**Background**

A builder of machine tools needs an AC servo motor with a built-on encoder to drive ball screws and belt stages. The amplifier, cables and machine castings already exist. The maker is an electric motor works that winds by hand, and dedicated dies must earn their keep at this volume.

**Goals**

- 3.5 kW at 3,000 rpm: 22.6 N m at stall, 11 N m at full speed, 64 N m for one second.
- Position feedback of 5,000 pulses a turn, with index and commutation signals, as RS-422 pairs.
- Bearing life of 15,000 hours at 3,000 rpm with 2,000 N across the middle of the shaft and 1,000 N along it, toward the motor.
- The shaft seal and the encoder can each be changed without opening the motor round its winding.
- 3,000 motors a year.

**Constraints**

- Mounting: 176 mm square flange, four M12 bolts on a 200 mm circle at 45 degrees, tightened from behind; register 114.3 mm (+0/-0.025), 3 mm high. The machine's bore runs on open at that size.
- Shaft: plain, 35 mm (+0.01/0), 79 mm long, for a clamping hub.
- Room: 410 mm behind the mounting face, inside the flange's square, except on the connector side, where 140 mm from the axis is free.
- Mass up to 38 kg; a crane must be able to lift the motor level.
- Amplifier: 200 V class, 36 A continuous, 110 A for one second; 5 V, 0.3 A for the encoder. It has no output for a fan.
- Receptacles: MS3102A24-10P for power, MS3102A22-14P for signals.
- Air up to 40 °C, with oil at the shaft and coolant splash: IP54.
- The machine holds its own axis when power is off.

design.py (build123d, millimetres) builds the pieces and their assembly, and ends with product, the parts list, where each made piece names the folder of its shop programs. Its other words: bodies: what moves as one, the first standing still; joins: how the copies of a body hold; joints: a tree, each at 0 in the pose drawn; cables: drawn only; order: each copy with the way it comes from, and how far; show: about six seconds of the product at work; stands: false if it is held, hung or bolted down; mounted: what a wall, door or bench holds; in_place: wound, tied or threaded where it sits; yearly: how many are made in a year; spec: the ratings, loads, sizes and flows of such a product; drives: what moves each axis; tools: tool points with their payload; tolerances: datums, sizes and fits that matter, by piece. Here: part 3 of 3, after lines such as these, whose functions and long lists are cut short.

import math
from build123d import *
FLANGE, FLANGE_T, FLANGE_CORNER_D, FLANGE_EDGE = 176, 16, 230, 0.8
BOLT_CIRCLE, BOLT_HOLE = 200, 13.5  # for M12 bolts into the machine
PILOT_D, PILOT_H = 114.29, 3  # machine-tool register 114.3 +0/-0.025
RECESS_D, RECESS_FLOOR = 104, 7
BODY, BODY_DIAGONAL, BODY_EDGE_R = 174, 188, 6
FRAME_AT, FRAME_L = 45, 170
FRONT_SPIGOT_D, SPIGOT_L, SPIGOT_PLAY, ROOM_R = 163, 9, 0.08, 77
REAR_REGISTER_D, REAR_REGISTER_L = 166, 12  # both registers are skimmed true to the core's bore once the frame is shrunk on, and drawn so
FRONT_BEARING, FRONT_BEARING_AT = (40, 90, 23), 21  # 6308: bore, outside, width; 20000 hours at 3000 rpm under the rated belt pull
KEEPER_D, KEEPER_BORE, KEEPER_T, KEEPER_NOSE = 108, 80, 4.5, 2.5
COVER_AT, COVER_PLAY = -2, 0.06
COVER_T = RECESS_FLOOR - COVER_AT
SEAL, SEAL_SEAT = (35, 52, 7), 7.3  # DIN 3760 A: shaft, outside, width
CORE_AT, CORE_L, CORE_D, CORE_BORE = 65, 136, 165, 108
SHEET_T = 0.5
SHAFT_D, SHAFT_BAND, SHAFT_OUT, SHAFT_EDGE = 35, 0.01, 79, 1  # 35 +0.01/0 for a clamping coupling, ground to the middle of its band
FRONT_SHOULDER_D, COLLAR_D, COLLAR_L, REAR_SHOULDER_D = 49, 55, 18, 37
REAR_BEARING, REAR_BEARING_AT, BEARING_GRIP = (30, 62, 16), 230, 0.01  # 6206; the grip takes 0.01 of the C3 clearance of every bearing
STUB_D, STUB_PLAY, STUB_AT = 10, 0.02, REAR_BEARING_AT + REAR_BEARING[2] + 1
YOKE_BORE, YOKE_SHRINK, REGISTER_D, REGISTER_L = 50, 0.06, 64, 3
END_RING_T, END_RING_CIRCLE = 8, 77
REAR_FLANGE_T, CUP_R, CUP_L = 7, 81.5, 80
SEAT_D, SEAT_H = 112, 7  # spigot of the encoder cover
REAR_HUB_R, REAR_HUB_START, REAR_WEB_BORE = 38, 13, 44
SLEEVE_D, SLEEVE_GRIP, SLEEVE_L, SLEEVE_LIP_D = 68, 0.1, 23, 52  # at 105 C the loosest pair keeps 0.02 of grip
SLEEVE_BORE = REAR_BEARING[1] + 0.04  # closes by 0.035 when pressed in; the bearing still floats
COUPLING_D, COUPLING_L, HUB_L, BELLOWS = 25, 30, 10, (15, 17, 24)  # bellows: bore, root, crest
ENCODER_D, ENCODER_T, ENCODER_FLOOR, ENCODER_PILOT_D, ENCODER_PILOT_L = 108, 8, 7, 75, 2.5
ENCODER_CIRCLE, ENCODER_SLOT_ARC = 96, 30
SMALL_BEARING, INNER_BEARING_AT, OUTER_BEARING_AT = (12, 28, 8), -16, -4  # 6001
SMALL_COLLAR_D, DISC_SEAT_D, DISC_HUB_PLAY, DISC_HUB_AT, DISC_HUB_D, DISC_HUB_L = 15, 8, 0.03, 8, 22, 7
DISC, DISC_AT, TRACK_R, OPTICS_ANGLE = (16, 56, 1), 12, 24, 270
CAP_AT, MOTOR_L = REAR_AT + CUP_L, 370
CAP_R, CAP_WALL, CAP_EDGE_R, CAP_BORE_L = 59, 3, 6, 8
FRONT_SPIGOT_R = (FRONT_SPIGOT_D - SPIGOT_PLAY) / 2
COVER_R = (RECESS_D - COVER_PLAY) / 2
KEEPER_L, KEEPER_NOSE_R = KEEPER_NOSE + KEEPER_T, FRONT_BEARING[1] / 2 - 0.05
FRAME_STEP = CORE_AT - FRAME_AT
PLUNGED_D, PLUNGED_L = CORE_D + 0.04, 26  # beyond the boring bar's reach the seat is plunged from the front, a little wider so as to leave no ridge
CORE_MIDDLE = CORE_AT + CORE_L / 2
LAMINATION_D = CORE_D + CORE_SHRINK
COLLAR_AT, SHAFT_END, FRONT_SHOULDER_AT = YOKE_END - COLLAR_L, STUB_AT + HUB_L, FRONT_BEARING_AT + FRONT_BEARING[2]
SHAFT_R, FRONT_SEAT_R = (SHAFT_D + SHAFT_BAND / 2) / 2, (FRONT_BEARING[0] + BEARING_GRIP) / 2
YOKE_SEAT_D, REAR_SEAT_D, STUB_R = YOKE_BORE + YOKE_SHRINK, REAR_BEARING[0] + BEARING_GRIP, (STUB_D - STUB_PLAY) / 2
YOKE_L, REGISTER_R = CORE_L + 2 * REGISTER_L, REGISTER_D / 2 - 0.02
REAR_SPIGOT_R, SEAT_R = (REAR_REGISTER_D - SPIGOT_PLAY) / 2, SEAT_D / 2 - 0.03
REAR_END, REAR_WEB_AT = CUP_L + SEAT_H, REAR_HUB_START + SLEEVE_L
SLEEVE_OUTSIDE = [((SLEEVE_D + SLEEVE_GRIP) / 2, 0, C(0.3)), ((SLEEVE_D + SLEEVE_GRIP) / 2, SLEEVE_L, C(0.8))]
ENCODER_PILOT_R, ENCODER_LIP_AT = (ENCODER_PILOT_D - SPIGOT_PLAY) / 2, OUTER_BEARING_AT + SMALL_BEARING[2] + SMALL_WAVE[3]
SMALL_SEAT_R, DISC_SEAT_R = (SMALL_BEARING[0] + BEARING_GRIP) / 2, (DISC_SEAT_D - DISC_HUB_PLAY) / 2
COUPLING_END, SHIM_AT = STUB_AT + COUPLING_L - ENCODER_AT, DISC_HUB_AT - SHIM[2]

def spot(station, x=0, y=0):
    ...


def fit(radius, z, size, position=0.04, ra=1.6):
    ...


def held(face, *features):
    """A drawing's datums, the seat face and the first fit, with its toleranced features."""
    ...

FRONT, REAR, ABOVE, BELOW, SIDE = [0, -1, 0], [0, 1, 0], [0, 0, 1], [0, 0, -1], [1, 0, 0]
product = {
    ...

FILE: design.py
    "tolerances": {
        "Front bracket": held([0, -ROOM_R, 0], fit(PILOT_D / 2, -PILOT_H / 2, [-0.015, 0.01]), fit(FRONT_BEARING[1] / 2, FRONT_BEARING_AT + 8, "H7"),
                              fit(FRONT_SPIGOT_R, FRAME_AT + 1.5, "js7"), fit(RECESS_D / 2, RECESS_FLOOR / 2, "H7")),
        "Seal cover": held([0, 3 - COVER_R, COVER_T], fit(COVER_R, COVER_T / 2, "js7"), fit(SEAL[1] / 2, 0, "H8")),
        "Bearing keeper": held([0, 2 - KEEPER_NOSE_R, 0], fit(KEEPER_NOSE_R, KEEPER_NOSE - 1, "js9", 0.1)),
        "Frame": held([0, 2 - BODY / 2, 0], *[fit(bore / 2, z, "JS7") for bore, z in (
            (FRONT_SPIGOT_D, SPIGOT_L), (CORE_D, FRAME_L / 2), (PLUNGED_D, FRAME_STEP + PLUNGED_L / 2), (REAR_REGISTER_D, FRAME_L - 6))]),
        "Stator lamination": {"features": [{"at": [0, -LAMINATION_D / 2, SHEET_T / 2], "size": [-0.015, 0.015]}]},  # as a ground carbide die holds it
        "Shaft": held([0, 2 - FRONT_SHOULDER_D / 2, FRONT_SHOULDER_AT], fit(FRONT_SEAT_R, FRONT_BEARING_AT + 8, "js5", 0.015, 0.8),
                      fit(SHAFT_R, COVER_AT, [-SHAFT_BAND / 2, SHAFT_BAND / 2], 0.02, 0.4), fit(YOKE_SEAT_D / 2, CORE_MIDDLE, "js6", 0.02, 0.8),
                      fit(REAR_SEAT_D / 2, REAR_BEARING_AT + 8, "js5", 0.015, 0.8), fit(STUB_R, STUB_AT + HUB_L / 2, "js7")),
        "Rotor core": held([0, 2 - REGISTER_R, 0], fit(YOKE_BORE / 2, CORE_L / 2, "H7"), *[fit(REGISTER_R, z, "js7") for z in (REGISTER_L / 2, YOKE_L - REGISTER_L / 2)]),
        "End ring": held([0, -END_RING_CIRCLE / 2, 0], fit(REGISTER_D / 2, END_RING_T / 2, "H8")),
        "Rear bracket": held([0, 2 - BODY / 2, 0], fit(REAR_SPIGOT_R, -1.5, "js7"), fit(SLEEVE_D / 2, REAR_HUB_START + 8, "JS6"),
                             fit(ENCODER_PILOT_D / 2, REAR_END - 1.5, "JS7"), fit(SEAT_R, CUP_L + 0.8, "js7")),
        "Bearing sleeve": held([0, 3 - SLEEVE_D / 2, SLEEVE_L], fit(SLEEVE_OUTSIDE[0][0], SLEEVE_L / 2, "js6"), fit(SLEEVE_BORE / 2, SLEEVE_L / 2, "H6")),
        "Encoder housing": held([0, -ENCODER_CIRCLE / 2, 0], fit(ENCODER_PILOT_R, -1, "js7"), fit(SMALL_BEARING[1] / 2, OUTER_BEARING_AT, "H7", 0.03)),
        "Encoder shaft": held([0, 1 - SMALL_COLLAR_D / 2, OUTER_BEARING_AT], *[fit(SMALL_SEAT_R, z + 4, "js5", 0.008, 0.8) for z in (OUTER_BEARING_AT, INNER_BEARING_AT)],
                              fit(DISC_SEAT_R, DISC_AT, "js6", 0.01, 0.8), fit(STUB_R, COUPLING_END, "js7")),
        "Disc hub": held([0, 2 - DISC_HUB_D / 2, 0], fit(DISC_SEAT_D / 2, DISC_HUB_L / 2, "H7"), {"at": [0, 1.5 - DISC_HUB_D / 2, DISC_AT - DISC_HUB_AT], "place": 0.02}),
        "Encoder cover": held([0, 1 - CAP_R, 0], fit(SEAT_D / 2, CAP_BORE_L / 2, "H8")),
    },
    "stands": False,
    "mounted": ["Front bracket-1"],
    "spec": {"grams": 32000, "size": [FLANGE, MOTOR_L + SHAFT_OUT, 215], "volts": 200, "watts": 3500, "rpm": 3000, "ip": 54, "ambient": 90,  # the air round the encoder's boards
             "mates": [["Front bracket-1", f"PCD {BOLT_CIRCLE}"]],
             "loads": [{"on": "Shaft-1", "newtons": 2000, "way": BELOW, "at": spot(-SHAFT_OUT / 2)}, {"on": "Shaft-1", "newtons": 1000, "way": REAR, "at": spot(-SHAFT_OUT)},
                       {"joint": "shaft", "newton_metres": 64}]},
}
